Hand-over note: visit to the regional health service's limb-fitting centre

The service is putting a complete left leg for above-knee amputees out to tender: socket, computer-controlled knee, shin and foot. Its patients fall on stairs with their present mechanical knees. It expects to order 3,000 a year. Its prosthetists fit and service the legs with hand tools.

What they need:
- Wearers up to 136 kg, walking all day. Strength is to be proved by the ISO 10328 tests.
- The knee bends to at least 110 degrees, for sitting and kneeling.
- Going down stairs, it must carry the heaviest wearer on a knee bent to 60 degrees. Resistance to bending and to straightening is set separately.
- After a stumble, full resistance within 0.2 s. If the power fails, the knee must stay safe to stand on.
- 40 hours of use on a charge, and recharging overnight, within 8 hours.
- Whole leg 3.05 kg, without shoe.
- Knee no wider than 85 mm over everything, to go under trousers.
- Knee centre adjustable from 500 to 530 mm above the floor. Socket and foot can each be tilted at least 5 degrees every way.
- Used from 0 to 40 °C, under damp clothing, and left overnight in a car at -5 °C.

What it must fit:
- Their stock of modular parts: 34 mm shin tube, and four-sided pyramids on a dome, held by M8 set screws.
- Their socket anchors, thread M36 x 1.5.
- One agreed limb shape, which they will send as a scan. Other shapes will be ordered separately.

Money: the lowest bid that passes the trials wins. We think a price of about 9,000 euros can win, so the leg should leave our works for 2,500 euros or less. Processes and suppliers are open.

---

**What the wearer does to the leg**

1. **Load cases.** 136 kg weigh 1,334 N. I take 1.2 times that at each push-off or heel strike (1,600 N), and twice in a stumble (2,670 N). On stairs the weight passes about 0.1 m behind the bent knee: 1,334 x 0.1 = 133 N m. Standing with the load 60 mm ahead of the knee presses it straight with 1,600 x 0.06 = 96 N m.

**A knee that only brakes**

2. **Hydraulic damper.** A driven knee could lift the wearer too, but 133 N m at 1 rad/s take 133 W and empty a 5.4 Wh cell in 2.4 minutes. A friction brake on a 35 mm hub needs 133 / (0.3 x 0.0175) = 25 kN of grip. Oil turns the work of sitting down into heat, and a motor need only turn a valve.

3. **Lever and bore.** A forked lever puts the rod's eye 26.6 mm from the knee axis; the stroke is 34 mm. At 60 degrees the arm is 19.9 mm, so 133 N m need 6.7 kN: 176 bar in a 22 mm bore, but 263 in an 18 mm one. I take 22 mm, with a relief valve at 200 bar, or 7.6 kN. The knee then brakes with 190 N m straight, 151 at 60 degrees and 49 at 90. The fall beyond 60 is the price of a short lever; by then the other leg and the chair share the load.

4. **Two valves, two motors.** One valve for both directions would have to jump at each reversal, up to 0.135 s of a swing of about 0.4 s. Each direction therefore has its own 6 mm rotary spool, set beforehand. Opposed ports balance the pressure. A spool needs an estimated 0.013 N m running and 0.022 from rest; the 67:1 gearmotor gives 0.8 mN m x 67 x 0.75 = 0.040. The spools seal metal on metal, with 0.008 mm of play, so each is ground to its own bore.

5. **Reservoir.** The rod displaces 78.5 mm² x 34 mm = 2.7 ml. A sprung 16 mm piston takes it in 13.2 mm, with further travel for heat, frost and loss. Its spring gives 48 N with the knee straight, or 2.4 bar, which keeps the oil under pressure.

6. **Sensing and power failure.** A ring magnet and a Hall element read the knee's angle. Strain gauges in the shin tube read its bending, which tells heel from toe load. A 220 mF reserve gives 0.11 x (3.6² - 2.9²) = 0.5 J, and closing the flexion valve takes about 0.1 J.

**Everything within 85 mm**

7. **Cell in the axle.** Damper, motors and boards fill the shin. A hollow 22 mm axle holds an 18.4 x 52 mm cell across the knee. At 3.8 kN a side and 11.3 mm from insert to bearing, its 459 mm³ section sees 94 MPa, which is low for hardened 100Cr6. Two sealed needle bearings carry the 7075-T6 knee head.

8. **Pivots.** Above, an 8 mm pin in double shear sees 7,600 / (2 x 50.3) = 76 MPa. Below, two 10 mm pins leave the middle free for the reservoir; their bushes bear 3,800 / (10 x 6) = 63 MPa.

9. **End stops.** At 24 mm from the axis, 96 N m press 4 kN on two TPU bumpers of 163 mm² together: 25 MPa. Their 6061-T6 bridge stands on two milled ledges below them and just outboard. Its toe also stops the lever at 125 degrees.

**Shin, foot and socket at the price**

10. **Die-cast shin frame.** A carbon laminate would be lighter, but 3,000 hand-laid frames a year don't suit the price. A380 casting gives side walls of about 3 mm at mid-shin and 4 at the knee, with ledges and ribs cast in.

11. **Tube and clamp.** The frame ends in a slit spigot, which a clamp with two M5 screws squeezes onto the tube, so no glue line carries the wearer there. Push-off bends the 7075-T6 tube with about 208 N m; over 1,800 mm³, where its bore is widest, that is 116 MPa. Its length scale is therefore only 0.05 mm deep, cut with a ball mill that leaves no sharp corner.

12. **Steel leaf foot.** Carbon leaves would be lighter and springier, but dearer. Hardened 42CrMo4 is cut, bent and tapered to follow the moment. At the upright, 1,600 N x 150 mm over 420 mm³ make about 570 MPa. I estimate 660 at the worst place and 1,100 in a stumble, of a yield strength of 1,300. The ankle block that holds the leaf is 26 mm deep at the root of its seat, with a 4 mm radius. At 23 mm and 3 mm the root would be near its estimated fatigue limit: 216 N m over 3,440 mm³ make 63 MPa before the notch is counted, and over the present 4,400 mm³ 49.

13. **Moulded socket frame.** With one limb shape, PA6-GF30 moulded over a steel anchor replaces lamination by hand. Its wall is thickest round the anchor and in the struts. These are 80 mm wide and at least 3.9 mm thick beside the windows. At 66 and 3.4 mm, 133 N m would make 37 MPa there, and the damp plastic bears some 30 in fatigue; (80 / 66)² x 3.9 / 3.4 = 1.7 times the section leaves 22. A soft LDPE inner socket holds by suction, with a release button low on the inner rear wall.

14. **Alignment.** Pyramids, their receiver and the socket adapter are titanium Ti-6Al-4V, because the set screws load them at points. Stainless 420 would cost less, but weigh 0.19 kg more.

**Making**

- Die casting: knee frame. The long core draws upward, so the inside widens that way; insert and pivot seats are bored afterwards.
- Turning, with some milling: pyramids, cups, anchor, inserts, reservoir, rod, gland, spools, ankle block and tube.
- Milling: knee head.
- Own extrusions, then machined: damper body, stop bridge and tube clamp.
- Injection moulding: covers, caps, bumpers, carrier and socket frame.
- Cut and bent plate: both leaves and the anchor's arms.
- Rubber moulding: foot shell, with a 2 mm skin so that it strips off its last.
- Vacuum forming: inner socket.
- Bought: bearings, bushes, seals, check and relief valves, gearmotors, cell, sensors, connectors and screws.

**Cables**

- All run inside. The motor leads cross the lower pivot in loops, since the damper swings about 13 degrees.
- The tube's cable is 250 mm long and lies coiled in the tube. It can be plugged in at the clamp's mouth, and it allows the foot to turn.

**Assembly**

1. Press inserts and pivot rings into the frame; bond the clamp above its slit.
2. Build and fill the damper. Seal both boards except at their sockets, screw main board and carrier to the bridge and the valve board to the carrier, and plug in the motors on the bench. Each cable's plug, here and in the later steps, gets its water-repellent grease before it goes in.
3. Lower damper and electronics together. Pin the bridge and the lower pivot, lower the head, then fit axle and upper pin.
4. Add cell, axis caps and top cover.
5. Bolt the leaves together, pull shell and sock over them, and bolt on the ankle block.
6. Set the tube, with its gauges sealed, on the foot, plug in its cable and clamp it in the knee.
7. Screw the adapter into the socket, set it on the knee and align.

For service, the cell is unplugged under the top cover and drawn out once its axis cap is off, and the lower pins have a thread to draw them.

**Check against the brief**

- Wearer of 136 kg, ISO 10328: missed. The leaf has only about 18% left to yield in a stumble, so the standard's ultimate load is a risk. Carbon leaves must replace the steel ones; their lay-up, thickness and hold at the ankle have to be worked out for that load. The ankle block's seat root lies about a fifth under its estimated fatigue limit. I estimate 18 MPa round the socket frame's anchor at 96 N m, and twice that if the brake gives its full 190. That is over the 30 it bears in fatigue, so how often it comes has to be worked out, or the wall thickened. The whole leg has still to pass the tests.
- Bend of 110 degrees: met, 125. With the socket tilted 4 to 7 degrees rearward it touches the frame at 120 to 124.
- Stairs at 60 degrees: to be tested. The brake holds 151 N m against 133. On the socket frame 133 N m put about 22 MPa round the windows and 18 x 133 / 96 = 25 round the anchor, where the plastic bears some 30 in fatigue when damp. That leaves little for error, so the frame's stresses must be calculated in detail before release, and so must the oil's heat on a long flight. Separate resistances: met.
- Full resistance in 0.2 s: to be tested. The valve needs 101 / 750 = 0.135 s, before sensing and run-up.
- Power failure: to be tested. With the cell at 3.1 V the reserve gives only 0.11 x (3.1² - 2.9²) = 0.13 J, so the controller must shut the flexion valve before the cell falls that low.
- 40 hours: to be tested. A new cell gives 1,500 mAh x 0.85 / 30 mA = 42, which leaves little for cold and age. Under 40 x 30 / 0.85 = 1,412 mAh, a loss of 6%, it falls short, so the mean draw must come down. Charging: about 5.5 hours at 0.3 A, met.
- 3.05 kg: missed. I estimate 3.35 kg, of which the steel leaves are 0.67. That steel also makes the toe stiff, with an estimated 11 mm of give at 1,600 N. Whether carbon leaves save the 0.3 kg that is over has to be worked out.
- Width of 85 mm: met, 75.6 over the axis caps.
- Knee centre from 500 to 530 mm: the range is met, 498 to 538, but at 530 the clamp holds only 37 mm of tube, so its grip there is to be tested. Tilt: met, 7 degrees at both ends.
- 34 mm tube and M36 x 1.5: met, but a tube from their stock needs our strain gauges before the knee can use it. Pyramids: to be tested with parts from their stock.
- Limb shape: open. The socket is drawn to an assumed shape, and must be redrawn to their scan.
- Hand tools: met for fitting, as a 4 mm hex key turns the set, clamp and anchor screws. The bonded axle and pressed upper pin keep the damper in, so the service must be asked whether it may come back to our works.
- 0 to 40 °C and a night at -5: to be tested; the reservoir has travel for -10 to 110 °C. The knee isn't waterproof. Damp could upset a valve under the wearer, so the boards and the strain gauges get a sealing coat, and the plugs a water-repellent grease.
- 2,500 euros: not costed. The cast frame and moulded socket frame serve it. Carbon and titanium work against it, so they must be costed before the bid.


The model below still has the steel leaves; the carbon ones must be in it before its release.

design.py (build123d, millimetres) builds the pieces and their assembly, and ends with product, the parts list, where each made piece names the folder of its shop programs. Its other words: bodies: what moves as one, the first standing still; joins: how the copies of a body hold; joints: a tree, each at 0 in the pose drawn; after: joints that move first; holds_by: the pair that keeps a setting, or hand, or load; flexible: thin and springy; stops: copies that meet at the end of a range; loops: pins that close a linkage; springs: their two ends; cables: drawn only; order: each copy with the way it comes from, and how far; show: about six seconds of the product at work; stands: false if it is held, hung or bolted down; comes_out: pulls right out; tube: a soft hose that may be pinched shut; carries: the load of its use; yearly: how many are made in a year; spec: the ratings, loads, sizes and flows of such a product; turn: leaves its place by turning; drives: what moves each axis; tools: tool points with their payload; tolerances: datums, sizes and fits that matter, by piece. Part 1 of 4:

FILE: design.py
"""Above-knee prosthesis, left leg, with a microprocessor-controlled hydraulic knee.

x points backward, -y to the outer side, z up. The knee only brakes: a lever on its head drives a
hydraulic damper, whose two rotary valves are set by servomotors.
"""

import math
from bisect import bisect
from functools import cache
from itertools import accumulate

from build123d import *


# ---- Skeleton
KNEE_HEIGHT = 515
LEAN = 4.5  # of the shin, forward
TOE_OUT = 12
FLEXION = 125
LEVER = (25.5, 7.5)  # upper damper pivot, behind and above the knee axis
PIVOT_DROP = 175  # lower damper pivot, down the shin
ANKLE_DROP = 361  # foot of the ankle's dome, down the shin

# Outer face of the inner socket: height, front, rear, half width, fullness
SOCKET_ROWS = [
    (60, 18, 18, 18, 2), (66, 19.3, 19.3, 19.3, 2), (72, 23, 21.3, 22.5, 2), (80, 33, 25, 29, 2), (88, 45, 29, 37, 2), (101, 57, 33, 48, 2),
    (114, 65, 41, 56, 2.1), (131, 71, 52, 63, 2.1), (156, 75, 64, 68, 2.2), (187, 78, 72, 71, 2.3), (217, 81, 77, 74, 2.3),
    (251, 84, 81, 77, 2.3), (290, 88, 88, 80, 2.3), (342, 91, 99, 83, 2.3), (400, 94, 106, 85, 2.3), (450, 96, 109, 87, 2.3),
]
LINER_WALL, LINER_GAP, LINER_FLOOR = 1.3, 0.6, 77  # its wall where it is drawn thinnest; the last is the underside of its floor
# The frame's wall follows its load: 133 N m make 25 MPa round the anchor, and 22 round the windows
# Height, wall at the sides where the struts are, wall in front and behind
FRAME_WALLS = [(100, 5, 5), (125, 6, 2.3), (150, 6, 2.3), (215, 3.9, 2.8), (260, 3.9, 2.8), (300, 2.9, 2)]
STRUT_RUN_OUT = (36, 52)  # one wall passes into the other between these angles from the strut's middle
FLOOR_HOLE = 10  # where the sprue is drilled out of the frame's floor
FLARE, FLARE_RUN = 3.5, 26  # the brim rolls outward; a drawn sheet takes no bead on it
FEMUR_FLAT = (4.5, 17, 255, 105)  # hollow of the outer wall: depth, half angle, height, half length
# Trim lines: angle from the rear toward the inner side, height
BRIM = [(8, 398), (26, 358), (50, 319), (90, 303), (135, 305), (165, 305), (183, 309), (202, 335), (212, 359), (220, 377), (229, 395), (241, 409),
        (254, 419), (273, 425), (288, 420), (300, 410), (311, 394), (324, 381), (333, 390), (342, 401), (354, 405)]
FRAME_RIM = [(6, 382), (24, 338), (50, 297), (90, 283), (135, 285), (168, 291), (193, 299), (211, 304), (223, 312), (236, 326), (247, 345), (252, 366),
             (257, 397), (263, 409), (272, 413), (280, 409), (286, 398), (290, 377), (294, 357), (300, 344), (312, 338), (326, 346), (334, 364), (342, 383), (353, 389)]
# Windows, seen from the side: lower and upper corner at the strut, and where the upper and lower edge run out
WINDOWS = [((-43, 139), (-40, 251), (-110, 233), (-110, 144)), ((37, 136), (43, 253), (110, 240), (110, 128))]
WINDOW_CORNER = 16
# The suction valve sits low on the inner rear wall, where a hand finds it; its nut keys the inner socket to the frame
SUCTION_AT, SUCTION_DENT = (42, 106), (26, 1.5, 20)  # angle and height; its flat seat: size, depth, slope of the blend
SUCTION_THREAD, SUCTION_HOLE, SUCTION_WINDOW, SUCTION_TOP, SUCTION_TRAVEL = 18, 18.5, 25, 9.5, 1.5
SUCTION_GASKET = (SUCTION_THREAD, 25, 1.15)  # squeezed to 1

# height, front, rear, half width, fullness
FRAME_ROWS = [
    (-208, 22.7, 22.7, 22.7, 2), (-195, 23.8, 25, 23.8, 2.1), (-175, 25.5, 31, 26, 2.6), (-153, 27, 36.5, 28, 3), (-132, 28, 41, 29.4, 3.2),
    (-112, 29, 45, 30.1, 3.3), (-90, 30, 47, 30.6, 3.4), (-63, 32.5, 47.5, 31.3, 3.6), (-42, 36.5, 48, 32, 3.8), (-24, 41, 48.5, 32.6, 4),
    (-8, 43.5, 49, 33, 4), (5, 44, 49, 33, 4), (18, 42.8, 49.3, 32.8, 4), (28, 41.8, 49.5, 32.6, 4),
]
FRAME_ROOM_ROWS = [
    (-206, 16.6, 16.6, 16.6, 2), (-195, 20.2, 21.2, 19.6, 2.1), (-175, 23.1, 28.6, 23.3, 2.6), (-153, 24.8, 34.3, 25.6, 3), (-132, 25.8, 38.8, 26.8, 3.2),
    (-112, 26.8, 42.8, 27.2, 3.35), (-90, 27.8, 44.7, 27.5, 3.55), (-63, 30.3, 45.3, 27.9, 3.8), (-42, 34.2, 45.7, 28.2, 4), (-24, 38.8, 46.1, 28.45, 4.25),
    (-8, 40.3, 46.4, 28.7, 4.35), (6, 40.5, 46.7, 28.9, 4.35), (45, 41.1, 47.4, 29.45, 4.35),
]
FRAME_END, FRAME_RIM_HEIGHT, CHEEK_R = -208, 18, 19.5
CALF_OPENING = [(13.5, -21), (14, -35), (20, -49), (31, -64), (43, -78), (60, -87)]  # behind and above the knee axis
FRAME_SPIGOT, SPIGOT_ROOT = (40.5, 50), 1.2  # slit, and squeezed onto the tube by the clamp: outside, length
TUBE_STOP = (15.2, 2.2, 6.4, 3)  # four lugs on ribs: from the axis, width, spacing, height
PIVOT_PAD = (19.6, 11, -164, -200)  # behind each pivot ring: from the middle, half length, top, run-out
LEDGE = (-22.8, 18, -169)  # the stop bridge stands on two: rear edge, from the middle, run-out
LEDGE_STOCK, LEDGE_CUT = 0.5, (9.525, 20)  # one pass mills both, and the pads before them: the cutter, and how far from the middle it goes
CARRIER_NOTCH = (7.4, 2.4, 4)  # two ribs take the carrier's shoulders: from the middle, width, depth of the notch
LEAD_SLOT = (-16.8, 3.2, 7.5, 27)  # for the cell's plug, under the outer cap: place, width, length, and how far from the middle it has that size
LEAD_GROMMET = (1.7, 28.4, 32.6)  # it shuts the slot round the lead: hole, inner and outer end

# Rings from the ankle opening round the heel to the toes: upper point, lower point, outer and inner half width, place of the widest line, fullness below
FOOT_RINGS = [
    (-49, 88, 52, 88, 31, 31, 0.5, 2.2), (-55, 80, 59, 64, 32, 32, 0.52, 2.2), (-61, 73, 66, 36, 33, 33, 0.56, 2.3), (-64.5, 69.7, 66, 14, 34, 34, 0.62, 2.6),
    (-68, 66.8, 50, 2, 35, 35, 0.67, 3), (-72, 63.8, 22, 0, 36, 35, 0.71, 3.5), (-78, 60, -15, 3, 39, 35, 0.73, 3.6), (-88, 54, -55, 2, 43, 38, 0.73, 3.6),
    (-104, 45, -90, 0, 46, 42, 0.7, 3.6), (-123, 36, -118, 0, 46, 44, 0.62, 3.4), (-142, 30, -142, 1, 40, 42, 0.55, 3), (-164, 22, -164, 6, 20, 35, 0.5, 2.5),
]
FOOT_SKIN = 2  # thin enough to strip off its last
FOOT_HOLLOW = -158  # the toes are solid from here on
FOOT_MOUTH = (-39, 46, 25.5, 3)  # front, rear, half width, depth of the lip
INSOLE, INSOLE_PADS = 5.8, [(-135, 12, 44), (39, 14, 22)]  # under the leaves' tips: place, length, width
# Pairs of ribs that hook over the leaves' tips and flank them: front, rear, from the middle, height
LEAF_RIBS = [(-160, -130, 14, 15), (-160, -126, 3.4, 12), (36, 70, 8, 14), (22, 70, 17.4, 13)]
INSTEP_SKEW = 0.12  # the instep's ridge runs toward the big toe
# Toes: root (x, y), tip (x, y), half width, height of the root and of the tip
TOES = [((-116, 25), (-191, 27), 14.5, 29, 25), ((-118, 7), (-188, 5), 10.5, 30, 22), ((-116, -7), (-182, -10), 10, 28, 20),
        ((-112, -19), (-173, -24), 9.5, 25, 18), ((-104, -31), (-159, -36), 9, 21, 16)]

DRAFT = math.tan(math.radians(1))
RUNNING = 0.04  # play of a running fit, off the shaft
BOND = 0.1  # glue line, on the diameter
PRESS, TIGHT = 0.02, 0.03  # a reamed and a bored seat lie so far under their pin or bush
LEAD_IN, REAMING, UNREAMED = 0.4, 0.2, 0.6
RELIEF_CORNER = 1  # radius in the relief of a thread that carries the wearer
SEAL_DEPTH, SLIDING_DEPTH, SEAL_WIDTH = 1.25, 1.32, 2  # room for an O-ring of 1.5 mm cord: 17% of squeeze at rest, 12% where it slides

# ---- Modular pyramid, the prosthetic standard: four flanks on a dome, held by M8 set screws; z from its seat
DOME_R, DOME_FOOT, DOME_LAND = 21.5, 17.2, 0.8
DOME_CENTRE = DOME_LAND - math.sqrt(DOME_R**2 - DOME_FOOT**2)
PYRAMID_D, PYRAMID_NECK, PYRAMID_FLANK = 20, 12.3, 14
PYRAMID_ROOT, PYRAMID_FILLET, PYRAMID_GRIP, PYRAMID_TOP = 6.6, 2.5, 13, 17
STUD, STUD_PITCH, STUD_LENGTH, STUD_RELIEF = 20, 1, 9, (18.4, 2)
STUD_TORQUE = 110  # N m; 34 kN keep the seat shut under 216 N m. Only then is the seat drilled for the pins, through the pyramid's holes
TILT = 7
SET_SCREW, SET_PITCH, SET_LENGTH, SET_TURNS = 8, 1.25, 14, (0, 90, 180, 270)
CUP_BORE, CUP_SEAT = 28, 31
CUP_POCKETS = (20, 18.5, 12, 20)  # between the set screws: the cutter's size, reach from the axis, lower and upper end


def on_dome(r):
    return r, DOME_CENTRE + math.sqrt(DOME_R**2 - r * r)


def shank(d, low, high, lead):
    """The outside of a plain round, with a lead-in at both ends."""
    return [(d / 2 - lead, low), (d / 2, low + lead), (d / 2, high - lead), (d / 2 - lead, high)]


CUP_LIP = on_dome(CUP_SEAT / 2)[1]
CUP = [on_dome(CUP_SEAT / 2), (*on_dome(CUP_BORE / 2), DOME_R)]
PYRAMID_OUT = [(STUD / 2 - 0.7, -STUD_LENGTH), (STUD / 2, 0.7 - STUD_LENGTH), (STUD / 2, 0), (DOME_FOOT, 0), (DOME_FOOT, DOME_LAND),
               (*on_dome(PYRAMID_D / 2), DOME_R), (PYRAMID_D / 2, PYRAMID_TOP - 0.6), (PYRAMID_D / 2 - 0.6, PYRAMID_TOP)]
PYRAMID_HOLLOW = (12, 7)  # in the stud
LOCK_PIN, LOCK_PIN_AT, LOCK_PIN_LOW = (1.8, 3, 8), 13.2, -4.5  # two spring pins keep it from turning: bore, outside, length
LOCK_PIN_HOLE, LOCK_PIN_DEPTH = LOCK_PIN[1] - 0.05, 5

# ---- Socket adapter and anchor: M36 x 1.5
ANCHOR_THREAD, ANCHOR_PITCH = 36, 1.5
ADAPTER_D, ADAPTER_SHOULDER, ADAPTER_TOP, ADAPTER_RELIEF = 45, 24.5, 42, (33.6, 3)
ADAPTER_BORE = (29.5, 32.5)  # under the thread's two ends
ADAPTER_OUT = [(19, CUP_LIP), (ADAPTER_D / 2, 15.5, 25), (ADAPTER_D / 2, ADAPTER_SHOULDER - 1.5), (ADAPTER_D / 2 - 1.5, ADAPTER_SHOULDER),
               (ANCHOR_THREAD / 2, ADAPTER_SHOULDER), (ANCHOR_THREAD / 2, ADAPTER_TOP - 0.8), (ANCHOR_THREAD / 2 - 0.8, ADAPTER_TOP)]
ADAPTER_IN = [*CUP, (CUP_BORE / 2, CUP_POCKETS[3]), (ADAPTER_BORE[0] / 2, ADAPTER_SHOULDER), (ADAPTER_BORE[0] / 2, ADAPTER_SHOULDER + 5), (ADAPTER_BORE[1] / 2, ADAPTER_TOP)]
ANCHOR_LOW, ANCHOR_RING_TOP, ANCHOR_D, ANCHOR_TURN = 48.5, 60, 42.5, -48
ANCHOR_NECK, ANCHOR_THREAD_TOP, ANCHOR_TOP, ANCHOR_FILLET = 40.5, 66, 71, 3.3
ANCHOR_RUN_OUT, ANCHOR_FLANGE = (36.4, 3), 28  # the thread's relief; the bore of the flange that the arms are brazed to
ANCHOR_GROOVES = ((61.8, 64.4), 1.6, 39.1)  # round the neck: places, width, root
ANCHOR_LUG, ANCHOR_SLIT = (29, 6.5), (1.2, 10.7)  # reach and half width; width and depth
ANCHOR_RELIEF = (58.6, 0.8, 63, 48, 65)  # a saw cut frees half the ring from the neck: underside, width, the saw's size, radius and half angle of its way
ANCHOR_SCREW, ANCHOR_HOLES = (24.5, -6, (ANCHOR_LOW + ANCHOR_RELIEF[0]) / 2), (5, 0.8, 5.5, 9)  # its seat; thread, pitch, clearance, counterbore
# Four arms, buried in the wall: turn, start of the first bend, its angle, the straight after it, second bend, last straight
ARMS = [(0, 21.5, 61.5, 14, 12, 15.5), (90, 23.5, 46, 29, 10, 13), (180, 25, 33.5, 26, 16, 13.5), (270, 23.5, 46, 29, 10, 13)]
ARM_THICK, ARM_WIDTH, ARM_BEND, ARM_HOLE, ARM_HOLES_AT = 1.9, 13, 3, 5, (8, 20)
ARM_DISC, ARM_DISC_FLAT = 50, 0.2  # it stands out over the neck all round, under the frame's floor, and is cut flat so far short of each bend

# ---- Knee head and axle
HUB_R, HUB_HALF, HEAD_HALF, HEAD_TOP, HEAD_REAR = 17.5, 18, 23.4, 23, 18.5
LEVER_R, LEVER_HALF, FORK_HALF, FORK_FLOOR = 10.2, 15, 5.2, 16.5
NOSE_R, NOSE_UNDER, HEAD_FILLET = 30.5, 9.3, 3.4  # the nose lands on the bumpers
HEAD_THREAD, HEAD_DRILLED = 11, 14  # for the pyramid
NEEDLE = (22, 28, 14)
NEEDLE_SEAT, NEEDLE_SHOULDER = NEEDLE[1] - 0.04, 26
MAGNET = (31, 35, 3)
HEAD_BOSS = MAGNET[0] - BOND
WASHER, WASHER_COLLAR = (24, 30, 1), (23.9, 0.6)  # each washer rides on a collar of its insert
# The axle slips through the wide insert, is pressed into the other up to a lip, and its head is bonded
AXLE_D, AXLE_BORE, AXLE_HALF, AXLE_HEAD = NEEDLE[0] - 0.03, 19, 31.5, (22.47, 24.5)
AXLE_OUT = [(AXLE_D / 2 - 0.3, -AXLE_HALF), (AXLE_D / 2, 0.8 - AXLE_HALF), (AXLE_D / 2, AXLE_HEAD[1]), *shank(*AXLE_HEAD, AXLE_HALF, 0.25)[1:]]
INSERT_SEAT, INSERT_FLANGE, INSERT_FACE, INSERT_BACK, INSERT_END, INSERT_LIP = 25, 29, 24.5, 29.2, 32.5, 20.2
INSERT_D, INSERT_LOW, INSERT_BORE, WIDE_BORE = INSERT_SEAT + TIGHT, INSERT_FACE - WASHER_COLLAR[1], AXLE_D - TIGHT, AXLE_HEAD[0] + TIGHT
INSERT_OUT = [(WASHER_COLLAR[0] / 2, INSERT_LOW), (WASHER_COLLAR[0] / 2, INSERT_FACE), (INSERT_FLANGE / 2, INSERT_FACE), (INSERT_FLANGE / 2, INSERT_BACK),
              (INSERT_D / 2, INSERT_BACK), (INSERT_D / 2, INSERT_END - 0.3), (INSERT_D / 2 - 0.3, INSERT_END)]
INSERT_IN = [(INSERT_BORE / 2 + LEAD_IN, INSERT_LOW), (INSERT_BORE / 2, INSERT_LOW + LEAD_IN), (INSERT_BORE / 2, AXLE_HALF), (INSERT_LIP / 2, AXLE_HALF),
             (INSERT_LIP / 2, INSERT_END)]
WIDE_IN = [(WIDE_BORE / 2, INSERT_LOW), (WIDE_BORE / 2, INSERT_END - LEAD_IN), (WIDE_BORE / 2 + LEAD_IN, INSERT_END)]
CELL = (18.4, 52)
PIN_D, EYE_SEAT = 7.98, 10  # the upper damper pivot
EYE_BUSH = (8.02, EYE_SEAT + TIGHT, 10)  # as fitted
CAP_R, CAP_TAIL, CAP_TAIL_R, CAP_BLEND, CAP_WALL = 14.5, 22.5, 5.2, 16, 2
CAP_RIM, CAP_CEILING, CAP_TAIL_TOP, CAP_TOP = 33.1, 35.3, 36.8, 37.8
CAP_SEAM, CAP_DIMPLES = (0.4, 0.4), (1.6, 0.6, 10.5, 45)  # width and depth; size, depth, radius, angle
CAP_DROOP = ((-18, 0), (-28, 2))  # the rim follows the cheek
CAP_SPIGOT = (AXLE_BORE - 0.1, 16, CELL[1] / 2 - 0.15, 6)  # outside, bore, tip that presses on the cell, gap for the lead
CAP_GROOVE = (29.2, 1.6, 19.8)  # in the axle, for the bead on the spigot: place, width, root

# ---- Stop bridge across the front of the frame. Its milled foot stands on the frame's milled ledges, straight under the bumpers, and they alone place it
DOWEL, DOWEL_AT, DOWEL_LENGTH, DOWEL_SEAT = 5, (-24.5, -1), 60, 5.2  # it only keeps the bridge down: it has play in the frame, and is bonded there
BRIDGE_HALF, BRIDGE_FRONT, BRIDGE_REAR, BRIDGE_TOP, BRIDGE_SEAT, BRIDGE_GAP = 22.5, -29.5, -19.5, 17, 8, 15.8
BRIDGE_FOOT, BRIDGE_CORNER = (-30.7, -22, -14), (1.2, 2.6)  # square to the shin: front, sole, top; what its corners leave for the ledges' cutter
LEVER_UNDER = LEVER[1] - LEVER_R
# It reads the magnet's field outward and along its rim: sine and cosine give one angle all round, however the ring is turned on its boss
HALL, HALL_TURN, HALL_SEAT = (4, 3, 1.5), 207, 19.7
# Of 60 Shore D, and sunk in their pockets: 96 N m make 24 MPa in them, and 100 MPa at the root of the pockets' walls
BUMPER, BUMPER_AT, BUMPER_POCKET = (6.3, 8, 3.8), (-24, 7.8), (6.4, 2.5, 0.762)  # width, length of its straight, height; width, depth, radius at the floor
SMALL_THREAD, COVER_THREAD, BOARD_THREAD = (2.5, 0.45), 6.5, 5  # M2.5, and how deep it is tapped
COVER_SCREW_AT = (-24.5, 19.4)
BOARD_SCREW_AT = (12.5, -13)  # across, height

# ---- Top cover and charging plug
COVER_OUTLINE = (-1.4, 42.8, 32.7, 4)  # middle, reach forward, half width, fullness
COVER_TOP, COVER_WALL, COVER_END, COVER_NOTCH = 24.5, 2, -10, 22
COVER_RIM = FRAME_RIM_HEIGHT + 0.05
COVER_BOSS, COVER_SEAT, COVER_POCKET = 7.4, 20, 5
COVER_FILLET, COVER_BOSS_FILLET = COVER_WALL / 2, COVER_WALL / 4  # under the ceiling: along the wall, and round the bosses
JACK, JACK_AT = (6.5, 16, 3.5), -36  # across, length, mouth
JACK_DEPTH, JACK_TAGS = 15, (3.6, 3)  # for a 4-pole 3.5 mm plug to IEC 60603-11, which is 14 long; the tags' circle and length
PLUG_THICK, PLUG_END, PLUG_NOTCH, PLUG_GRIP = 3.5, -17, 25, 0.15
PLUG_TAB, PLUG_HINGE = (-48, 12, 1.8), (-29.6, 2, 1)  # tip, width, thickness; place, width, what is left. Its front folds up, its rear stays on

# ---- Electronics
CARRIER_WALL = 1.6
CARRIER_LINE = [(BRIDGE_FRONT - CARRIER_WALL, 7), (BRIDGE_FRONT - CARRIER_WALL, -24), (-23.4, -60), (-4.8, -183), (6.05, -191), (11.6, -261.5)]  # its front face
CARRIER_SHOULDER = 1.5
CARRIER_WIDTHS = [(191, 17), (170, 17), (160, 12), (151, 9), (CARRIER_SHOULDER, 9), (CARRIER_SHOULDER - 0.1, 5.6), (-8, 5.6), (-11, 7.5), (-80, 7.5)]  # up its long strip, half width
CARRIER_RIBS = (4, 1.2, 1.8, 8, 118)  # on the strip's front: from the middle, width, height, lower and upper end
TAIL_RIBS = (3.5, 2, 66)  # the same on the tail, which reaches down to the clamp's mouth with the tube's socket: height, upper and lower end
BOARD_THICK = 1
MAIN_BOARD, MAIN_BOARD_AT, MAIN_BOARD_CORNER = (34, 30), -8, 4
VALVE_BOARD, VALVE_BOARD_AT, VALVE_BOARD_LIFT, VALVE_BOARD_SCREWS = (18, -29, 60), 37, 0.3, (-25.5, 11, 31)  # width, lower and upper end
BOARD_INSERT = (2, 3, 3)  # thread, outside, length
BEEPER, VIBRATOR, TUBE_SOCKET = (12, 5.5, -9.5), (10, 3, -22.5), (10, 9, 5, -65)  # sizes, and place down the tail
PORT_MOUTH, PORT_HEIGHT = 2.8, 3
# Connectors: x and y on the board, and the way their mouths face
MAIN_PORTS = {"cell": (11.8, 11.8, 90), "hall": (-13.8, 2.5, 180), "charge": (-11.8, 11.8, 90), "link": (5.8, -11.8, 270), "gauge": (-2.55, -11.8, 270),
              "heat": (-10, -11.8, 270)}
VALVE_PORTS = {"flexion": (5.8, -6, 0), "extension": (-5.8, -6, 180), "link": (-5.8, 20, 180), "vibrator": (-5.8, -17, 180), "beeper": (5.8, -17, 0)}

# ---- Damper
BORE, ROD_D, ROD_STUD, EYE_R = 22, 10, 6, 8.5
BODY_SECTION = [(-14, -15, 14), (25.5, -15, 5), (25.5, 15, 5), (-14, 15, 14)]
BODY_REAR, BODY_HALF = BODY_SECTION[2][:2]
BODY_LOW, BLOCK_LOW, BLOCK_TOP, BODY_TOP = 33, 41, 111, 118
BODY_BOSS, BLOCK_FRONT, BLOCK_BEVEL, BEVEL_ANGLE = 26.6, 14.5, 3, 30
FLOOR, CEILING = 56, 47.5  # the two faces of the bulkhead
GLAND_THREAD, GLAND_GRIP, GLAND_LOW, GLAND_SEAL, GLAND_TOP = 24, 7, 104, 106.5, 137
GLAND_D, GLAND_NOSE, GLAND_STEP, GLAND_KEY_HOLES = 27, 17, 128.5, (2.5, 10.7, 3)
ROD_SEAL, ROD_SEAL_GROOVE = (ROD_D, 14, 3), (109.5, 3.5)  # a U-cup, whose lips the oil presses on: bore, outside, height; place and width
WIPER, WIPER_ROOT = 134, ROD_D - RUNNING + 2 * SLIDING_DEPTH
ROD_RELIEF, ROD_GUIDE, GLAND_PILOT = (4.6, 1.6), ROD_D + 0.03, BORE - 0.12  # with room for the hard anodising
GLIDE_RING, GLIDE_GROOVE = (20.2, BORE, 2), (2.15, 17.1)  # the piston's seal, which an O-ring presses outward: bore, outside, width; width and root
PISTON_TOP, PISTON_LENGTH, PISTON_KEY_HOLES = 100.5, 8, (2, 7, 2)  # for a pin spanner: size, radius, depth
RESERVOIR_THREAD, RESERVOIR_GRIP, RESERVOIR_TAPPED, RESERVOIR_SEAT, RESERVOIR_TOP = 22, 5, 6.2, 20, 44.6
RESERVOIR_BORE, RESERVOIR_STEP, RESERVOIR_D = 16, 15.5, 20
RESERVOIR_SEAL = (42.6, 1.5, 18.4)  # for an O-ring of 1 mm cord: place, width, root
LOCK_NUT, RESERVOIR_THREAD_LOW = (BODY_BOSS, 25, 4), 28  # outside, across its flats, height
SPRING_ROOM, RESERVOIR_FLOOR, RESERVOIR_NOSE = 15, -11.5, (17, -13, 0.8)  # the nose under the trunnion: across, end, chamfer
TRUNNION = (19, 38, 40, 9)  # across, along the pivot, over the corners, half height
# The reservoir's piston. At 20 C the damper is filled until a depth gauge through the vent finds it here. The rod's oil moves it 13.2 mm;
# 5.8 mm more take the oil's growth up to 110 C, and 6 mm the other way a frost of -10 C and 0.8 ml of loss
FLOAT_TOP, FLOAT_LENGTH = 41.5, 7
FLOAT_SEAL = (FLOAT_TOP - 4.5, SEAL_WIDTH, RESERVOIR_BORE - 2 * SLIDING_DEPTH)
FLOAT_RATIO = (ROD_D / RESERVOIR_BORE) ** 2
# Its spring keeps the oil under pressure over the piston's whole travel, and through the rod helps to straighten the knee
SPRING = {"wire": 1.6, "outer": 14.6, "active_coils": 12, "free_length": 65, "fitted_length": FLOAT_TOP - FLOAT_LENGTH - RESERVOIR_FLOOR}
THERMISTOR, THERMISTOR_AT = (2, 10), (10.5, 12.3)  # bonded into the block's underside, beside the flexion valve: across, length
VALVE_X, VALVE_Y, SPOOL_D, SPOOL_LOW, SPOOL_TOP = 18.5, 8, 6, 46, 84
OIL_WAY, SPOOL_BORE, SPOOL_SEAL, SPOOL_WAIST, SPOOL_SLOT = 3, 3.2, (51.5, 1.5, 4.22), (4.8, 3), (1.5, 3.5)  # the O-ring turns: 11% of squeeze
SPOOL_PLAY = 0.008  # it seals metal on metal: each spool is ground to its own bore, and the two stay a pair
SPOOL_DRIVE = 3  # how far the motor's shaft enters the slot; its tip stays clear of the floor
SPOOL_PORT, PORT_RISE = 2.5, 0.75  # over the middle of its oil way
BALANCE = (-1.4, 0.8, 5)  # a ring groove feeds both sides of the spool alike: place under the oil way, width, root
DRAIN, DRAIN_HOLE = (53.8, 0.8, 5), 1  # keeps the working pressure off the O-ring
METERING = (0.4, 0.6, 75)  # a slit trails each port and runs out to nothing: width, offset of its floor, angle
VALVE_TURN, STOP_PIN, SPOOL_STEP = 115, (2, 5, 0.2), 2.2  # a step on the spool meets the pin at both ends of the turn
STOP_HEIGHT, SPOOL_LEAD_IN = SPOOL_TOP - SPOOL_STEP / 2, (7, 30)
RESERVOIR_WAY, FLEXION_WAY, RETURN_WAY, EXTENSION_WAY, UPPER_WAY = 46, 57.7, 65, 78, 102.3  # heights of the cross drillings
CHECK, CHECK_LOW = (4.5, 6.5, 2.5), 69.5  # across, length, passage
RELIEF, RELIEF_AT, CHECK_AT = (5.5, 7.3, 2.5), -4, 3.5  # side by side in the bulkhead
FILL_SCREW, EXPANDER = (6, 6), 3
FILL_THREAD = FILL_SCREW[1] + 1.5
MOTOR, MOTOR_NOSE, MOTOR_THREAD = (13, 36), (8, 0.75, 3.5), 4.8
SPOOL_WASHER = (3.2, 7, SPOOL_LOW - BLOCK_LOW - MOTOR_NOSE[2])  # takes the oil's thrust off the gearhead
GUARD_ROWS = [(95, 27.3, 6.9), (108, 27.3, 5), (123.5, 19.5, 5)]  # height, rear, corner radius
GUARD_END = (96.5, 5)  # its open lower end: height at the rear, and the lean on which the mould's halves shut
GUARD_WALL, GUARD_EDGE, GUARD_SCREW_AT, GUARD_THREAD = 1.6, BLOCK_FRONT + 0.2, (7.5, 101.5), 5.5
GLAND_OUT = [(BORE / 2 - 0.5, GLAND_LOW), (GLAND_PILOT / 2, GLAND_LOW + 0.8), (GLAND_PILOT / 2, BODY_TOP - GLAND_GRIP + 0.5),
             (GLAND_THREAD / 2, BODY_TOP - GLAND_GRIP + 1.5), (GLAND_THREAD / 2, BODY_TOP), (GLAND_D / 2, BODY_TOP), (GLAND_D / 2, GLAND_STEP - 1),
             (GLAND_D / 2 - 1, GLAND_STEP), (GLAND_NOSE / 2, GLAND_STEP), (GLAND_NOSE / 2, GLAND_TOP - 1), (GLAND_NOSE / 2 - 1, GLAND_TOP)]
GLAND_RELIEF = (22.4, 1.6)
RESERVOIR_OUT = [*shank(*RESERVOIR_NOSE[:2], 0, RESERVOIR_NOSE[2])[:2], (RESERVOIR_NOSE[0] / 2, -TRUNNION[3]),
                 (TRUNNION[2] / 2, -TRUNNION[3]), (TRUNNION[2] / 2, TRUNNION[3]), (RESERVOIR_THREAD / 2, TRUNNION[3]),
                 (RESERVOIR_THREAD / 2, BODY_LOW + RESERVOIR_GRIP - 0.5), ((RESERVOIR_SEAT - 0.1) / 2, BODY_LOW + RESERVOIR_GRIP + 0.5),
                 ((RESERVOIR_SEAT - 0.1) / 2, RESERVOIR_TOP - 0.3), (RESERVOIR_SEAT / 2 - 0.35, RESERVOIR_TOP)]
RESERVOIR_VENT = 2
PISTON_OUT = shank(BORE - 2 * RUNNING, PISTON_TOP - PISTON_LENGTH, PISTON_TOP, 0.5)
FLOAT_OUT = shank(RESERVOIR_BORE - 2 * RUNNING, FLOAT_TOP - FLOAT_LENGTH, FLOAT_TOP, 0.3)
SPOOL_OUT, SPOOL_FLOOR, SPOOL_BORE_TOP = shank(SPOOL_D - SPOOL_PLAY, SPOOL_LOW, SPOOL_TOP, 0.3), DRAIN[0] - DRAIN_HOLE, SPOOL_TOP + 0.2

# ---- Lower pivot; z outward from the middle of the leg
RING_D, RING_SEAT, RING_TOP, RING_BORE, RING_LOW = 17, 25.6, 27.3, 15.5, TRUNNION[1] / 2 + 0.2
RING_SHANK = RING_BORE + TIGHT
JOURNAL, PIN_TIP, PIN_TOP, PIN_THREAD = 9.98, 8.2, 25.2, (5, 0.8, 8)  # the thread draws the pin out
PIVOT_BUSH, PIVOT_SEAT = (10.02, 12 + TIGHT, 6), 12  # as fitted
PRY_NOTCH = (3, 3.8)  # in the cap's rim: width, from the middle
RING_LIP, RING_ROOM = (10.2, 26.4), 11  # the cap's barb snaps behind the lip: its bore and underside
RING_IN = [(PIVOT_SEAT / 2 + LEAD_IN, RING_LOW), (PIVOT_SEAT / 2, RING_LOW + LEAD_IN), (PIVOT_SEAT / 2, RING_LOW + PIVOT_BUSH[2]),
           (RING_ROOM / 2, RING_LOW + PIVOT_BUSH[2]), (RING_ROOM / 2, RING_LIP[1]), (RING_LIP[0] / 2, RING_LIP[1]), (RING_LIP[0] / 2, RING_TOP)]
RING_OUT = [(RING_SHANK / 2 - 0.4, RING_LOW), (RING_SHANK / 2, RING_LOW + 0.4), (RING_SHANK / 2, RING_SEAT), (RING_D / 2, RING_SEAT), (RING_D / 2, RING_TOP - 1),
            (RING_D / 2 - 1, RING_TOP)]
PIN_OUT = shank(JOURNAL, PIN_TIP, PIN_TOP, 0.5)

# ---- Clamp and sensor tube, the 34 mm modular standard; along the shin from the knee axis
TUBE_D, TUBE_BORE, TUBE_TOP = 34, 28.6, -206
TUBE_SEAT = (29, 31)
TUBE_TRAVEL, TUBE_PUSH, FOOT_TURN = 40, 17, 30  # its whole adjustment, what is left of it inward, and its turn
TICKS = (-285, 5, 15, 5, 8)  # read at the clamp's mouth, and clear of the gauges: lowest, step, count, length of the short and of every fifth
TICK_DEPTH, TICK_CUTTER = 0.05, 7.938
GAUGE = (10, 14, 0.4, -300)  # width, length, thickness, height
TUBE_CABLE, CABLE_HOLDER = 1.8, (6, 6, 4)  # the holder is bonded into the tube beside the gauges: width, length, thickness
CLAMP_D, CLAMP_LOW, CLAMP_CHAMFER = 45, -261, 2.2
CLAMP_LUG, CLAMP_RAMP = (29.5, 12.5, -251.5, -225.5), 6  # reach, half width, lower and upper end; the run-out of both ends
CLAMP_SCREWS, CLAMP_HOLES = [(24.2, -7.5, z) for z in (-231, -246)], (5, 0.8, 5.5, 9)  # their seats; thread, pitch, clearance, counterbore
CLAMP_SLIT = (1.5, 16, 20, -229)  # width, floor, the saw's radius, where its centre stops
SPIGOT_LOW = FRAME_END - FRAME_SPIGOT[1]
SPIGOT_OUT = [*shank(FRAME_SPIGOT[0], SPIGOT_LOW, FRAME_END, LEAD_IN)[:2], (FRAME_SPIGOT[0] / 2, FRAME_END - SPIGOT_ROOT),
              (FRAME_SPIGOT[0] / 2 + SPIGOT_ROOT, FRAME_END, -SPIGOT_ROOT)]
SPIGOT_IN = [(TUBE_D / 2 + 0.6, SPIGOT_LOW), (TUBE_D / 2, SPIGOT_LOW + 0.6), (TUBE_D / 2, TUBE_TOP + TUBE_PUSH)]
CLAMP_SOCKET = ((FRAME_SPIGOT[0] + RUNNING) / 2, SPIGOT_LOW - 0.3)  # for the frame's spigot: radius, floor
CLAMP_OUT = [(CLAMP_D / 2 - CLAMP_CHAMFER, CLAMP_LOW), (CLAMP_D / 2, CLAMP_LOW + CLAMP_CHAMFER), (CLAMP_D / 2, CLAMP_LUG[2] - CLAMP_RAMP), (CLAMP_LUG[0] + 2, CLAMP_LUG[2]),
             (CLAMP_LUG[0] + 2, CLAMP_LUG[3]), (CLAMP_D / 2, CLAMP_LUG[3] + CLAMP_RAMP), (CLAMP_D / 2, FRAME_END)]
CLAMP_IN = [(TUBE_D / 2 + 0.9, CLAMP_LOW), (TUBE_D / 2 + 0.3, CLAMP_LOW + 0.6), (TUBE_D / 2 + 0.3, CLAMP_SOCKET[1]), CLAMP_SOCKET,
            (CLAMP_SOCKET[0], FRAME_END - SPIGOT_ROOT), (CLAMP_SOCKET[0] + SPIGOT_ROOT, FRAME_END)]
RECEIVER_D, RECEIVER_SHOULDER = 42.5, 26
RECEIVER_BORE, RECEIVER_FILLET = (22, 27.5), 1.6  # at the spigot's root and at its end
TUBE_LOW = RECEIVER_SHOULDER - ANKLE_DROP
TUBE_IN = [(TUBE_SEAT[0] / 2 + RECEIVER_FILLET, TUBE_LOW), (TUBE_SEAT[0] / 2, TUBE_LOW + RECEIVER_FILLET), (TUBE_SEAT[0] / 2, TUBE_LOW + TUBE_SEAT[1]),
           (TUBE_BORE / 2, TUBE_LOW + TUBE_SEAT[1]), (TUBE_BORE / 2, TUBE_TOP)]
TUBE_OUT = [((TUBE_D - RUNNING) / 2, TUBE_LOW), *shank(TUBE_D - RUNNING, TUBE_LOW, TUBE_TOP, 0.6)[2:]]
RECEIVER_TOP = RECEIVER_SHOULDER + TUBE_SEAT[1] - 1
RECEIVER_SPIGOT = (TUBE_SEAT[0] - BOND) / 2
RECEIVER_OUT = [(RECEIVER_D / 2 - 2, CUP_LIP), (RECEIVER_D / 2, CUP_LIP + 2), (RECEIVER_D / 2, 19), (TUBE_D / 2 + 0.5, RECEIVER_SHOULDER),
                (RECEIVER_SPIGOT + RECEIVER_FILLET, RECEIVER_SHOULDER), (RECEIVER_SPIGOT, RECEIVER_SHOULDER + RECEIVER_FILLET, -RECEIVER_FILLET),
                (RECEIVER_SPIGOT, RECEIVER_TOP - 0.4), (RECEIVER_SPIGOT - 0.4, RECEIVER_TOP)]
RECEIVER_IN = [*CUP, (CUP_BORE / 2, CUP_POCKETS[3]), (RECEIVER_BORE[0] / 2, RECEIVER_SHOULDER - 3), (RECEIVER_BORE[0] / 2, RECEIVER_SHOULDER + 2),
               (RECEIVER_BORE[1] / 2 - 0.7, RECEIVER_SHOULDER + 14), (RECEIVER_BORE[1] / 2, RECEIVER_TOP)]

BLOCK_D, BLOCK_CHAMFER, BLOCK_FLANGE, BLOCK_LENGTH, BLOCK_THREAD = 43, 2, 13, 56, 10
BLOCK_FILLET, LEAF_CHAMFER = 4, 3.5  # the root of the leaf's seat, and the leaf's edge that clears it
BLOCK_HOLLOWS = (12, 1, 12.5, -30)  # drilled up from below on each side of the bolts, where the block bends least: size, place, from the middle, floor
BLOCK_NOSE = [(-24, -5), (-18, -13, 7), (-7.5, -42, 7), (-10, -50, 5), (-6.5, -59)]  # its front, from the pyramid's seat
LEAF_X, LEAF_TOP, LEAF_THICK, LEAF_WIDTH, LEAF_CORNER = 9.5, 141.5, 7.94, 40, 4
# Widths and thicknesses follow the moment. A push-off or heel strike of 1600 N makes 660 MPa at most, a stumble of 2670 N 1100, of a yield strength of 1300
LEAF_BEND, LEAF_WAIST = (90.1, 55.5, 78), 34  # height where it starts, radius, angle; its width where it ends
LEAF_TOE = (107, 46, 28, 3)  # length, width at the heel's screws, length and width of the split
LEAF_SEAT, LEAF_TIP = 5.8, 42  # its thickness under the heel's nuts, and its width at the toes
LEAF_TAPER = [(18, LEAF_THICK), (49, LEAF_SEAT), (64, LEAF_SEAT), (81, 3.9), (LEAF_TOE[0], 2)]  # along the toe, thickness
HEEL_THICK, HEEL_WIDTH, HEEL_SEAT, HEEL_BEND, HEEL_LENGTH, HEEL_TIP = 6.35, 35, (LEAF_TAPER[0][0], 66), (40, 21), 81, 30
HEEL_TAPER = [(2, HEEL_THICK), (18, 5.1), (52, 3.6), (HEEL_LENGTH, 2)]
HEEL_SCREWS, HEEL_HOLE = (57, 9), 6.6  # along the toe, across
LEAF_HOLES = (9, 11.5, (122, 134))  # they lighten the upright where it is clamped and the moment has fallen: size, across, heights
ANKLE_BOLTS, BOLT_THREAD, BOLT_HOLE, BOLT_WASHER, BACKING = (133, 112), (8, 1.25, 13), 8.5, (8.4, 16, 1.6), (38, 39, 9.53, 6)
SOCK_ROWS = [(68, -7, 27, 22), (84, -5.5, 29, 23), (94, -5, 28.5, 23), (98.5, -2, 27, 21.5)]  # height, front, rear, half width


# ---- Frames of the links
KNEE = Pos(0, 0, KNEE_HEIGHT)
SHIN = KNEE * Rot(0, -LEAN, 0)
LEVEL = Rot(0, LEAN, 0)  # the knee's level frame, seen from the shin
ANKLE = SHIN * Pos(0, 0, -ANKLE_DROP) * Rot(0, 0, TOE_OUT)
ANKLE_HEIGHT = ANKLE.position.Z
FOOT = ANKLE * LEVEL * Pos(0, 0, -ANKLE_HEIGHT)
PIVOT = SHIN * Pos(0, 0, -PIVOT_DROP)
EYE = KNEE * Pos(LEVER[0], 0, LEVER[1])
ROD_LINE = EYE.position - PIVOT.position

DAMPER = Pos(PIVOT.position) * Rot(0, math.degrees(math.atan2(ROD_LINE.X, ROD_LINE.Z)), 0)
STROKE = ROD_LINE.length - PIVOT_DROP + math.hypot(*LEVER)
CROWN = KNEE * Pos(0, 0, HEAD_TOP)  # the knee's pyramid stands here
STRIP_SLOPE = math.degrees(math.atan2(CARRIER_LINE[3][0] - CARRIER_LINE[2][0], CARRIER_LINE[2][1] - CARRIER_LINE[3][1]))
# Faces of the carrier, in the knee's frame: x across, y up, z out of the face
CARRIER_HEAD = Plane((CARRIER_LINE[0][0], 0, MAIN_BOARD_AT), (0, -1, 0), (-1, 0, 0)).location
CARRIER_STRIP = Pos(CARRIER_LINE[3][0], 0, CARRIER_LINE[3][1]) * Rot(0, -STRIP_SLOPE, 0) * Plane.YZ.offset(CARRIER_WALL).location
CARRIER_TAIL = Pos(CARRIER_LINE[4][0], 0, CARRIER_LINE[4][1]) * Rot(0, -LEAN, 0) * Plane.YZ.offset(CARRIER_WALL).location
SIDES = (-1, 1)


def polar(r, degrees):
    return r * math.cos(math.radians(degrees)), r * math.sin(math.radians(degrees))


def outward(side, y=0.0):
    """Puts a piece's z along the knee axis, toward that side."""
    return Pos(0, side * y, 0) * Rot(-90 * side, 0, 0)


def facing(at, way):
    return Plane(at, z_dir=way).location


def flexed(x, z):
    """Where a point of the knee head lies at full flexion."""
    c, s = polar(1, FLEXION)
    return x * c + z * s, z * c - x * s


def flank(turn):
    """The middle of one of a pyramid's flanks, z pointing out of it: a set screw's tip bears here."""
    half = PYRAMID_NECK / 2 + (PYRAMID_GRIP - PYRAMID_ROOT) * math.tan(math.radians(PYRAMID_FLANK))
    return Rot(0, 0, turn) * Pos(half, 0, PYRAMID_GRIP) * Rot(0, 90 + PYRAMID_FLANK, 0)


# ---- Features
def outline(points, plane=Plane.XZ):
    """A closed sketch through the points; a third number is the radius of the arc that leads to its point, positive if it turns left."""
    with BuildSketch(plane) as sketch:
        with BuildLine():
            for a, b in zip(points, [*points[1:], points[0]]):
                if len(b) > 2:
                    RadiusArc(a[:2], b[:2], -b[2])
                elif math.dist(a[:2], b) > 1e-6:
                    Line(a[:2], b)
        make_face()
    return sketch.sketch


def rounded(corners, plane=Plane.XY):
    """A closed sketch through the corners; a third number is the corner's radius."""
    with BuildSketch(plane) as sketch:
        Polygon(*[c[:2] for c in corners], align=None)
        for x, y, r in (c for c in corners if len(c) > 2):
            fillet(sketch.vertices().sort_by_distance((x, y, 0))[0], r)
    return sketch.sketch


def turned(outside, inside=None):
    """Half the section of a turned piece, from its outside and its bore, each (radius, z) from the bottom up."""
    inside = inside or [(0, outside[0][1]), (0, outside[-1][1])]
    back = [(*p[:2], -q[2]) if len(q) > 2 else p[:2] for p, q in zip(inside[::-1], [(), *inside[:0:-1]])]
    return outline([*outside, *back])


def bore(at, way, d, depth, mode=Mode.SUBTRACT):
    add(Solid.make_cylinder(d / 2, depth, Plane(at, z_dir=way)), mode=mode)


def boss(at, way, d, height):
    bore(at, way, d, height, Mode.ADD)


def post(at, way, d, height, mode=Mode.ADD):
    """A moulded boss or pocket, d across at its root, with draft."""
    add(Solid.make_cone(d / 2, d / 2 - height * DRAFT, height, Plane(at, z_dir=way)), mode=mode)


def tapped(at, way, d, pitch, depth):
    """A blind thread, drilled two pitches deeper."""
    bore(at, way, d, depth)
    bore(at, way, round(d - pitch, 2), depth + 2 * pitch)


def reamed(at, way, d, depth):
    """A blind seat, drilled a little deeper than it is reamed."""
    bore(at, way, d, depth)
    bore(at, way, d - REAMING, depth + UNREAMED)


def mouth(at, way, d):
    """The lead-in of a bore."""
    add(Solid.make_cone(d / 2 + LEAD_IN, d / 2 - LEAD_IN, 2 * LEAD_IN, Plane(at, z_dir=way)), mode=Mode.SUBTRACT)


def seat_across(x, z, d, half):
    """A bore along y through a piece that is twice half wide, with a lead-in at both ends."""
    bore((x, -half, z), (0, 1, 0), d, 2 * half)
    for side in SIDES:
        mouth((x, side * half, z), (0, -side, 0), d)


def clamp_holes(seat, sizes):
    """For a screw across a slit at y = 0: thread beyond it, clearance before it, and the head's counterbore."""
    (x, _, z), (d, _, free, head) = seat, sizes
    bore((x, 0, z), (0, 1, 0), d, 25)
    bore((x, 0, z), (0, -1, 0), free, 25)
    bore(seat, (0, -1, 0), head, 25)


def groove(z, width, root, rim):
    """A turned groove centred on z, between two diameters."""
    revolve(outline([(root / 2, z - width / 2), (rim / 2, z - width / 2), (rim / 2, z + width / 2), (root / 2, z + width / 2)]), Axis.Z, mode=Mode.SUBTRACT)


def relief(shoulder, way, root, width, rim):
    """A thread's relief beside a shoulder, on that side of it, with round corners."""
    r, far = RELIEF_CORNER, shoulder + way * width
    floor = [(root / 2 + r, shoulder), (root / 2, shoulder + way * r, -way * r), (root / 2, far - way * r), (root / 2 + r, far, -way * r)]
    revolve(outline([(rim / 2 + 1, shoulder), *floor, (rim / 2 + 1, far)]), Axis.Z, mode=Mode.SUBTRACT)


def hexagon(across, z):
    with BuildSketch(Plane.XY.offset(z)) as sketch:
        RegularPolygon(across / 2, 6, major_radius=False)
    return sketch.sketch


def bored(d, low, high):
    """A through bore with a lead-in at both ends."""
    return [(d / 2 + LEAD_IN, low), (d / 2, low + LEAD_IN), (d / 2, high - LEAD_IN), (d / 2 + LEAD_IN, high)]


def sleeve(inside, outside, low, high, lead=0.3):
    """Half the section of a plain ring."""
    return turned(shank(outside, low, high, lead), inside and [(inside / 2, low), (inside / 2, high)])


# ---- Flowing bodies
def curve(knots, rows):
    """A smooth function through the rows that never overshoots them."""
    rates = [[(v - u) / (t1 - t0) for u, v in zip(a, b)] for a, b, t0, t1 in zip(rows, rows[1:], knots, knots[1:])]
    slopes = [rates[0], *([2 * p * q / (p + q) if p * q > 0 else 0 for p, q in zip(a, b)] for a, b in zip(rates, rates[1:])), rates[-1]]

    def at(s):
        k = min(max(bisect(knots, s) - 1, 0), len(rows) - 2)
        h = knots[k + 1] - knots[k]
        t = (s - knots[k]) / h
        return [(1 + 2 * t) * (1 - t) ** 2 * a + t * (1 - t) ** 2 * h * p + t * t * (3 - 2 * t) * b + t * t * (t - 1) * h * q
                for a, b, p, q in zip(rows[k], rows[k + 1], slopes[k], slopes[k + 1])]

    return at


def even(rows, count):
    """So many rows at even steps along the given ones."""
    knots = [0, *accumulate(math.dist(a[:4], b[:4]) for a, b in zip(rows, rows[1:]))]
    at = curve(knots, rows)
    return [at(knots[-1] * k / (count - 1)) for k in range(count)]


def oval(turn, along, across):
    """The point at that angle on a unit oval; a fullness of 2 is round, one of 4 nearly square."""
    c, s, t = math.cos(turn), math.sin(turn), 1.2
    for _ in range(6):
        p, q = abs(t * c) ** along, abs(t * s) ** across
        t -= t * (p + q - 1) / (along * p + across * q)
    return t * c, t * s


def ring(points, draft=0.01):
    """A smooth closed outline through the points, in two halves that lean away from their parting."""
    points = [Vector(p) for p in points]
    count, half = len(points), len(points) // 2
    halves = []
    for first, last in ((0, half), (half, 0)):
        across = (points[last] - points[first]).normalized()
        ways = [(points[k + 1] - points[k - 1]) * (2 / 3) - (points[k + 2] - points[k - 2]) / 12 for k in (first, last)]
        ways = [w + across * (draft * w.length) for w in ways]
        halves.append(Edge.make_spline([points[(first + i) % count] for i in range(half + 1)], ways, parameters=list(range(half + 1)), scale=False))
    return Wire(halves)


def turns(count):
    return [2 * math.pi * k / count for k in range(count)]


def frame_ring(z, front, rear, half, full):
    units = [oval(t + math.pi, full, 2) for t in turns(32)]
    return ring([(u * (rear if u > 0 else front), v * half, z) for u, v in units])


@cache
def frame_body(room=False):
    return Solid.make_loft([frame_ring(*row) for row in even(FRAME_ROOM_ROWS if room else FRAME_ROWS, 24)])


def trim_height(line):
    """Height of a trim line over the angle round the socket."""
    wrapped = [(a + shift, z) for shift in (-360, 0, 360) for a, z in line]
    at = curve([a for a, _ in wrapped], [[z] for _, z in wrapped])
    return lambda degrees: at(degrees % 360)[0]


socket_row = curve([r[0] for r in SOCKET_ROWS], [r[1:] for r in SOCKET_ROWS])
brim_height = trim_height(BRIM)


def socket_radius(turn, z, out=0.0):
    """From the socket's axis to the face that lies so far outside the inner socket."""
    if out:
        r, e = socket_radius(turn, z), 2.0
        round_slope = (socket_radius(turn + 0.03, z) - socket_radius(turn - 0.03, z)) / 0.06 / r
        slope = (socket_radius(turn, z + e) - socket_radius(turn, z - e)) / (2 * e)
        return r + out * math.sqrt(1 + round_slope**2 + slope**2)
    front, rear, half, full = socket_row(z)
    c, s, degrees = math.cos(turn), math.sin(turn), math.degrees(turn) % 360
    r = (abs(c / (rear if c > 0 else front)) ** full + abs(s / half) ** full) ** (-1 / full)
    depth, spread, middle, length = FEMUR_FLAT
    hollow = depth * math.exp(-(((degrees - 272 - (z - middle) / 12) / spread) ** 2) - ((z - middle) / length) ** 4)
    roll = min(max((z - brim_height(degrees)) / FLARE_RUN + 0.8, 0), 1)
    return r - hollow + FLARE * roll * roll * (3 - 2 * roll)


def eased(value, low, high):
    """Rises smoothly from 0 at low to 1 at high."""
    f = min(max((value - low) / (high - low), 0), 1)
    return f * f * (3 - 2 * f)


def frame_wall(turn, z):
    aside = eased(math.degrees(math.asin(abs(math.cos(turn)))), *STRUT_RUN_OUT)
    rows = [(height, side + (end - side) * aside) for height, side, end in FRAME_WALLS]
    return rows[0][1] + sum((b - a) * eased(z, low, high) for (low, a), (high, b) in zip(rows, rows[1:]))


def socket_point(turn, z, out=0.0):
    r = socket_radius(turn, z, out)
    return Vector(r * math.cos(turn), r * math.sin(turn), z)


@cache
def socket_body(out, bottom, top=SOCKET_ROWS[-1][0], framed=False):
    """The limb's model, grown by out and, if framed, by the frame's wall. Its rings stand closer round the dome."""
    heights = [bottom + (top - bottom) * (0.3 * t + 0.7 * t * t * (2 - t)) for t in (k / 35 for k in range(36))]
    return Solid.make_loft([ring([socket_point(t, z, out + framed * frame_wall(t, z)) for t in turns(40)]) for z in heights])


def suction_seat():
    """The inner face of the valve's flat, z pointing out of the socket."""
    turn, z = math.radians(SUCTION_AT[0]), SUCTION_AT[1]
    way = (socket_point(turn + 0.2, z) - socket_point(turn - 0.2, z)).cross(socket_point(turn, z + 10) - socket_point(turn, z - 10))
    return facing(socket_point(turn, z), way) * Pos(0, 0, -SUCTION_DENT[1] - LINER_WALL)


def suction_dent(height):
    """What the valve's flat takes from the limb's model, so far outside the flat's inner face."""
    d, _, slope = SUCTION_DENT
    return suction_seat() * Pos(0, 0, height) * Solid.make_cone(d / 2, d / 2 + 5 / math.tan(math.radians(slope)), 5)


def trim_edge(line, r):
    height = trim_height(line)
    return Edge.make_spline([(*polar(r, a), height(a)) for a in (97.4 + 3 * k for k in range(120))], periodic=True, parameters=list(range(121)))


def above(line, reach=200):
    """All that lies over a trim line, which is cut square to the socket's axis."""
    return Solid.extrude(Face.make_surface_from_curves(trim_edge(line, 40), trim_edge(line, reach)), (0, 0, 260))


def window(corners, side):
    """One half of a window through the socket frame; it widens outward, for draft."""
    outlines = []
    for y, grow in ((0, 0), (110, 2)):
        with BuildSketch(Plane.XZ.offset(side * y)) as outline:
            Polygon(*corners, align=None)
            fillet(outline.vertices(), WINDOW_CORNER)
            if grow:
                offset(amount=grow)
        outlines.append(outline.sketch.face().outer_wire())
    return Solid.make_loft(outlines, ruled=True)


def foot_ring(ax, az, bx, bz, outer, inner, widest, full):
    points, upright = [], (az - bz) / math.hypot(ax - bx, az - bz)
    for t in turns(28):
        u, v = oval(t, *[full if math.cos(t) > 0 else 2.15] * 2)
        f = widest + u * (1 - widest if u > 0 else widest)
        skew = INSTEP_SKEW * upright * (outer + inner) * min(u, 0) ** 2
        points.append((ax + (bx - ax) * f, (inner - outer) / 2 + v * (inner + outer) / 2 + skew, az + (bz - az) * f))
    return [Vector(p) for p in points]


def toe(root, tip, half, root_height, tip_height):
    way = Vector(tip) - Vector(root)
    side, rings = Vector(-way.Y, way.X).normalized(), []
    for f, size in ((0, 0.7), (0.17, 0.95), (0.34, 1), (0.5, 0.97), (0.65, 1), (0.78, 1), (0.88, 0.92), (0.95, 0.7), (0.99, 0.35), (1, 0.12)):
        top = root_height + (tip_height - root_height) * min(f / 0.8, 1)
        middle = Vector(root) + way * f + Vector(0, 0, top / 2 + 1)
        rings.append(ring([middle + side * (u * half * size) + Vector(0, 0, v * (top / 2 - 1) * size) for u, v in (oval(t - math.pi / 2, 2.3, 2.3) for t in turns(12))]))
    return Solid.make_loft(rings)


def foot_grid():
    return [foot_ring(*row) for row in even(FOOT_RINGS, 34)]


@cache
def foot_body():
    return Solid.make_loft([ring(points) for points in foot_grid()]).fuse(*[toe(*t) for t in TOES])


@cache
def foot_room():
    """The last that the shell is moulded on: one skin inside it, with a neck through the lip."""
    grid, rings = foot_grid(), []
    front, rear, half, lip = FOOT_MOUTH
    under_lip = FOOT_RINGS[0][1] - lip
    for i, row in enumerate(grid):
        before, after = grid[max(i - 1, 0)], grid[min(i + 1, len(grid) - 1)]
        normals = [(after[j] - before[j]).cross(row[(j + 1) % len(row)] - row[j - 1]).normalized() for j in range(len(row))]
        rings.append([p - n * FOOT_SKIN for p, n in zip(row, normals)])
    rings[0] = [Vector(p.X, p.Y, under_lip + lip) for p in rings[0]]
    rings[-1] = [Vector(rings[-1][0].X, p.Y, p.Z) for p in rings[-1]]
    neck = [ring([((front + rear) / 2 + u * ((rear - front) / 2 + grow), v * (half + grow), z) for u, v in (oval(t, 2.4, 2.4) for t in turns(24))])
            for z, grow in ((under_lip - 0.4, 0), (under_lip + 50, 2))]
    last = Solid.make_loft([ring(r) for r in rings]).split(Plane.XY.offset(under_lip), Keep.BOTTOM).split(Plane.YZ.offset(FOOT_HOLLOW))
    return last.fuse(Solid.make_loft(neck, ruled=True))


def calf_opening(side):
    """One half of what is cut from the frame above its rim, round the cheek and down the back; it widens outward, for draft."""
    outlines = []
    for y, inset in ((0, 0), (45, 0.7)):
        r, rim = CHEEK_R - inset, FRAME_RIM_HEIGHT - inset
        start, end = (-math.sqrt(r * r - rim * rim), rim), polar(r, -25)
        back = [(x - inset, z - inset / 2) for x, z in CALF_OPENING]
        with BuildLine() as line:
            Polyline(back[-1], (90, back[-1][1]), (90, 60), (-70, 60), (-70, rim), start)
            arc = ThreePointArc(start, polar(r, 45), end)
            Spline(end, *back, tangents=(arc % 1, (1, -0.35)))
        outlines.append(LEVEL * Plane.XZ.offset(side * y).location * line.wire())
    return Solid.make_loft(outlines, ruled=True)


# ---- Socket
def make_inner_socket():
    seat = Plane(suction_seat())
    with BuildPart() as socket:
        add(socket_body(0, LINER_FLOOR, 440) - suction_dent(LINER_WALL))
        add(socket_body(-LINER_WALL, LINER_FLOOR + LINER_WALL) - suction_dent(0), mode=Mode.SUBTRACT)
        add(above(BRIM), mode=Mode.SUBTRACT)
        bore(seat.origin - seat.z_dir, seat.z_dir, SUCTION_HOLE, LINER_WALL + 2)
    return socket.part


def socket_frame_outside():
    with BuildPart() as frame:
        add(socket_body(LINER_GAP, ANCHOR_RING_TOP, 440, True))
        for corners in WINDOWS:
            for side in SIDES:
                add(window(corners, side), mode=Mode.SUBTRACT)
    return frame.part


def anchor_neck():
    """The wall's plastic fills its grooves."""
    r, (places, width, root) = ANCHOR_NECK / 2, ANCHOR_GROOVES
    grooves = [p for z in places for p in ((r, z - width / 2), (root / 2, z - width / 2), (root / 2, z + width / 2), (r, z + width / 2))]
    return [(r, ANCHOR_RING_TOP), *grooves, (r, ANCHOR_TOP)]


def make_socket_frame():
    """Its origin is the middle of its floor, over the anchor."""
    down = Pos(0, 0, -LINER_FLOOR)
    seat, arms = Plane(down * suction_seat()), down * make_anchor_arms()
    with BuildPart() as frame:
        add(down * socket_frame_outside())
        add(down * socket_body(LINER_GAP, LINER_FLOOR), mode=Mode.SUBTRACT)
        add(down * above(FRAME_RIM), mode=Mode.SUBTRACT)
        revolve(down * turned(anchor_neck()), Axis.Z, mode=Mode.SUBTRACT)
        bore((0, 0, ANCHOR_TOP - LINER_FLOOR), (0, 0, 1), ANCHOR_FLANGE, ARM_THICK)
        bore((0, 0, 0), (0, 0, -1), FLOOR_HOLE, LINER_FLOOR - ANCHOR_TOP)
        add(arms, mode=Mode.SUBTRACT)
        bore(seat.origin, seat.z_dir, SUCTION_WINDOW, 15)
    return frame.part


def strip_bend(at, width, radius, thick, angle):
    """A bend that starts on a strip's underside at that place and runs along x; a positive angle curves up. Returns where it ends."""
    arm = radius + thick if angle > 0 else -radius
    with BuildSketch(Plane(at * Plane.YZ.location)) as section:
        Rectangle(width, thick, align=(Align.CENTER, Align.MIN))
    centre = Plane(at * Pos(0, 0, arm))
    revolve(section.sketch, Axis(centre.origin, centre.y_dir * -math.copysign(1, angle)), abs(angle))
    return at * Pos(0, 0, arm) * Rot(0, -angle, 0) * Pos(0, 0, -arm)
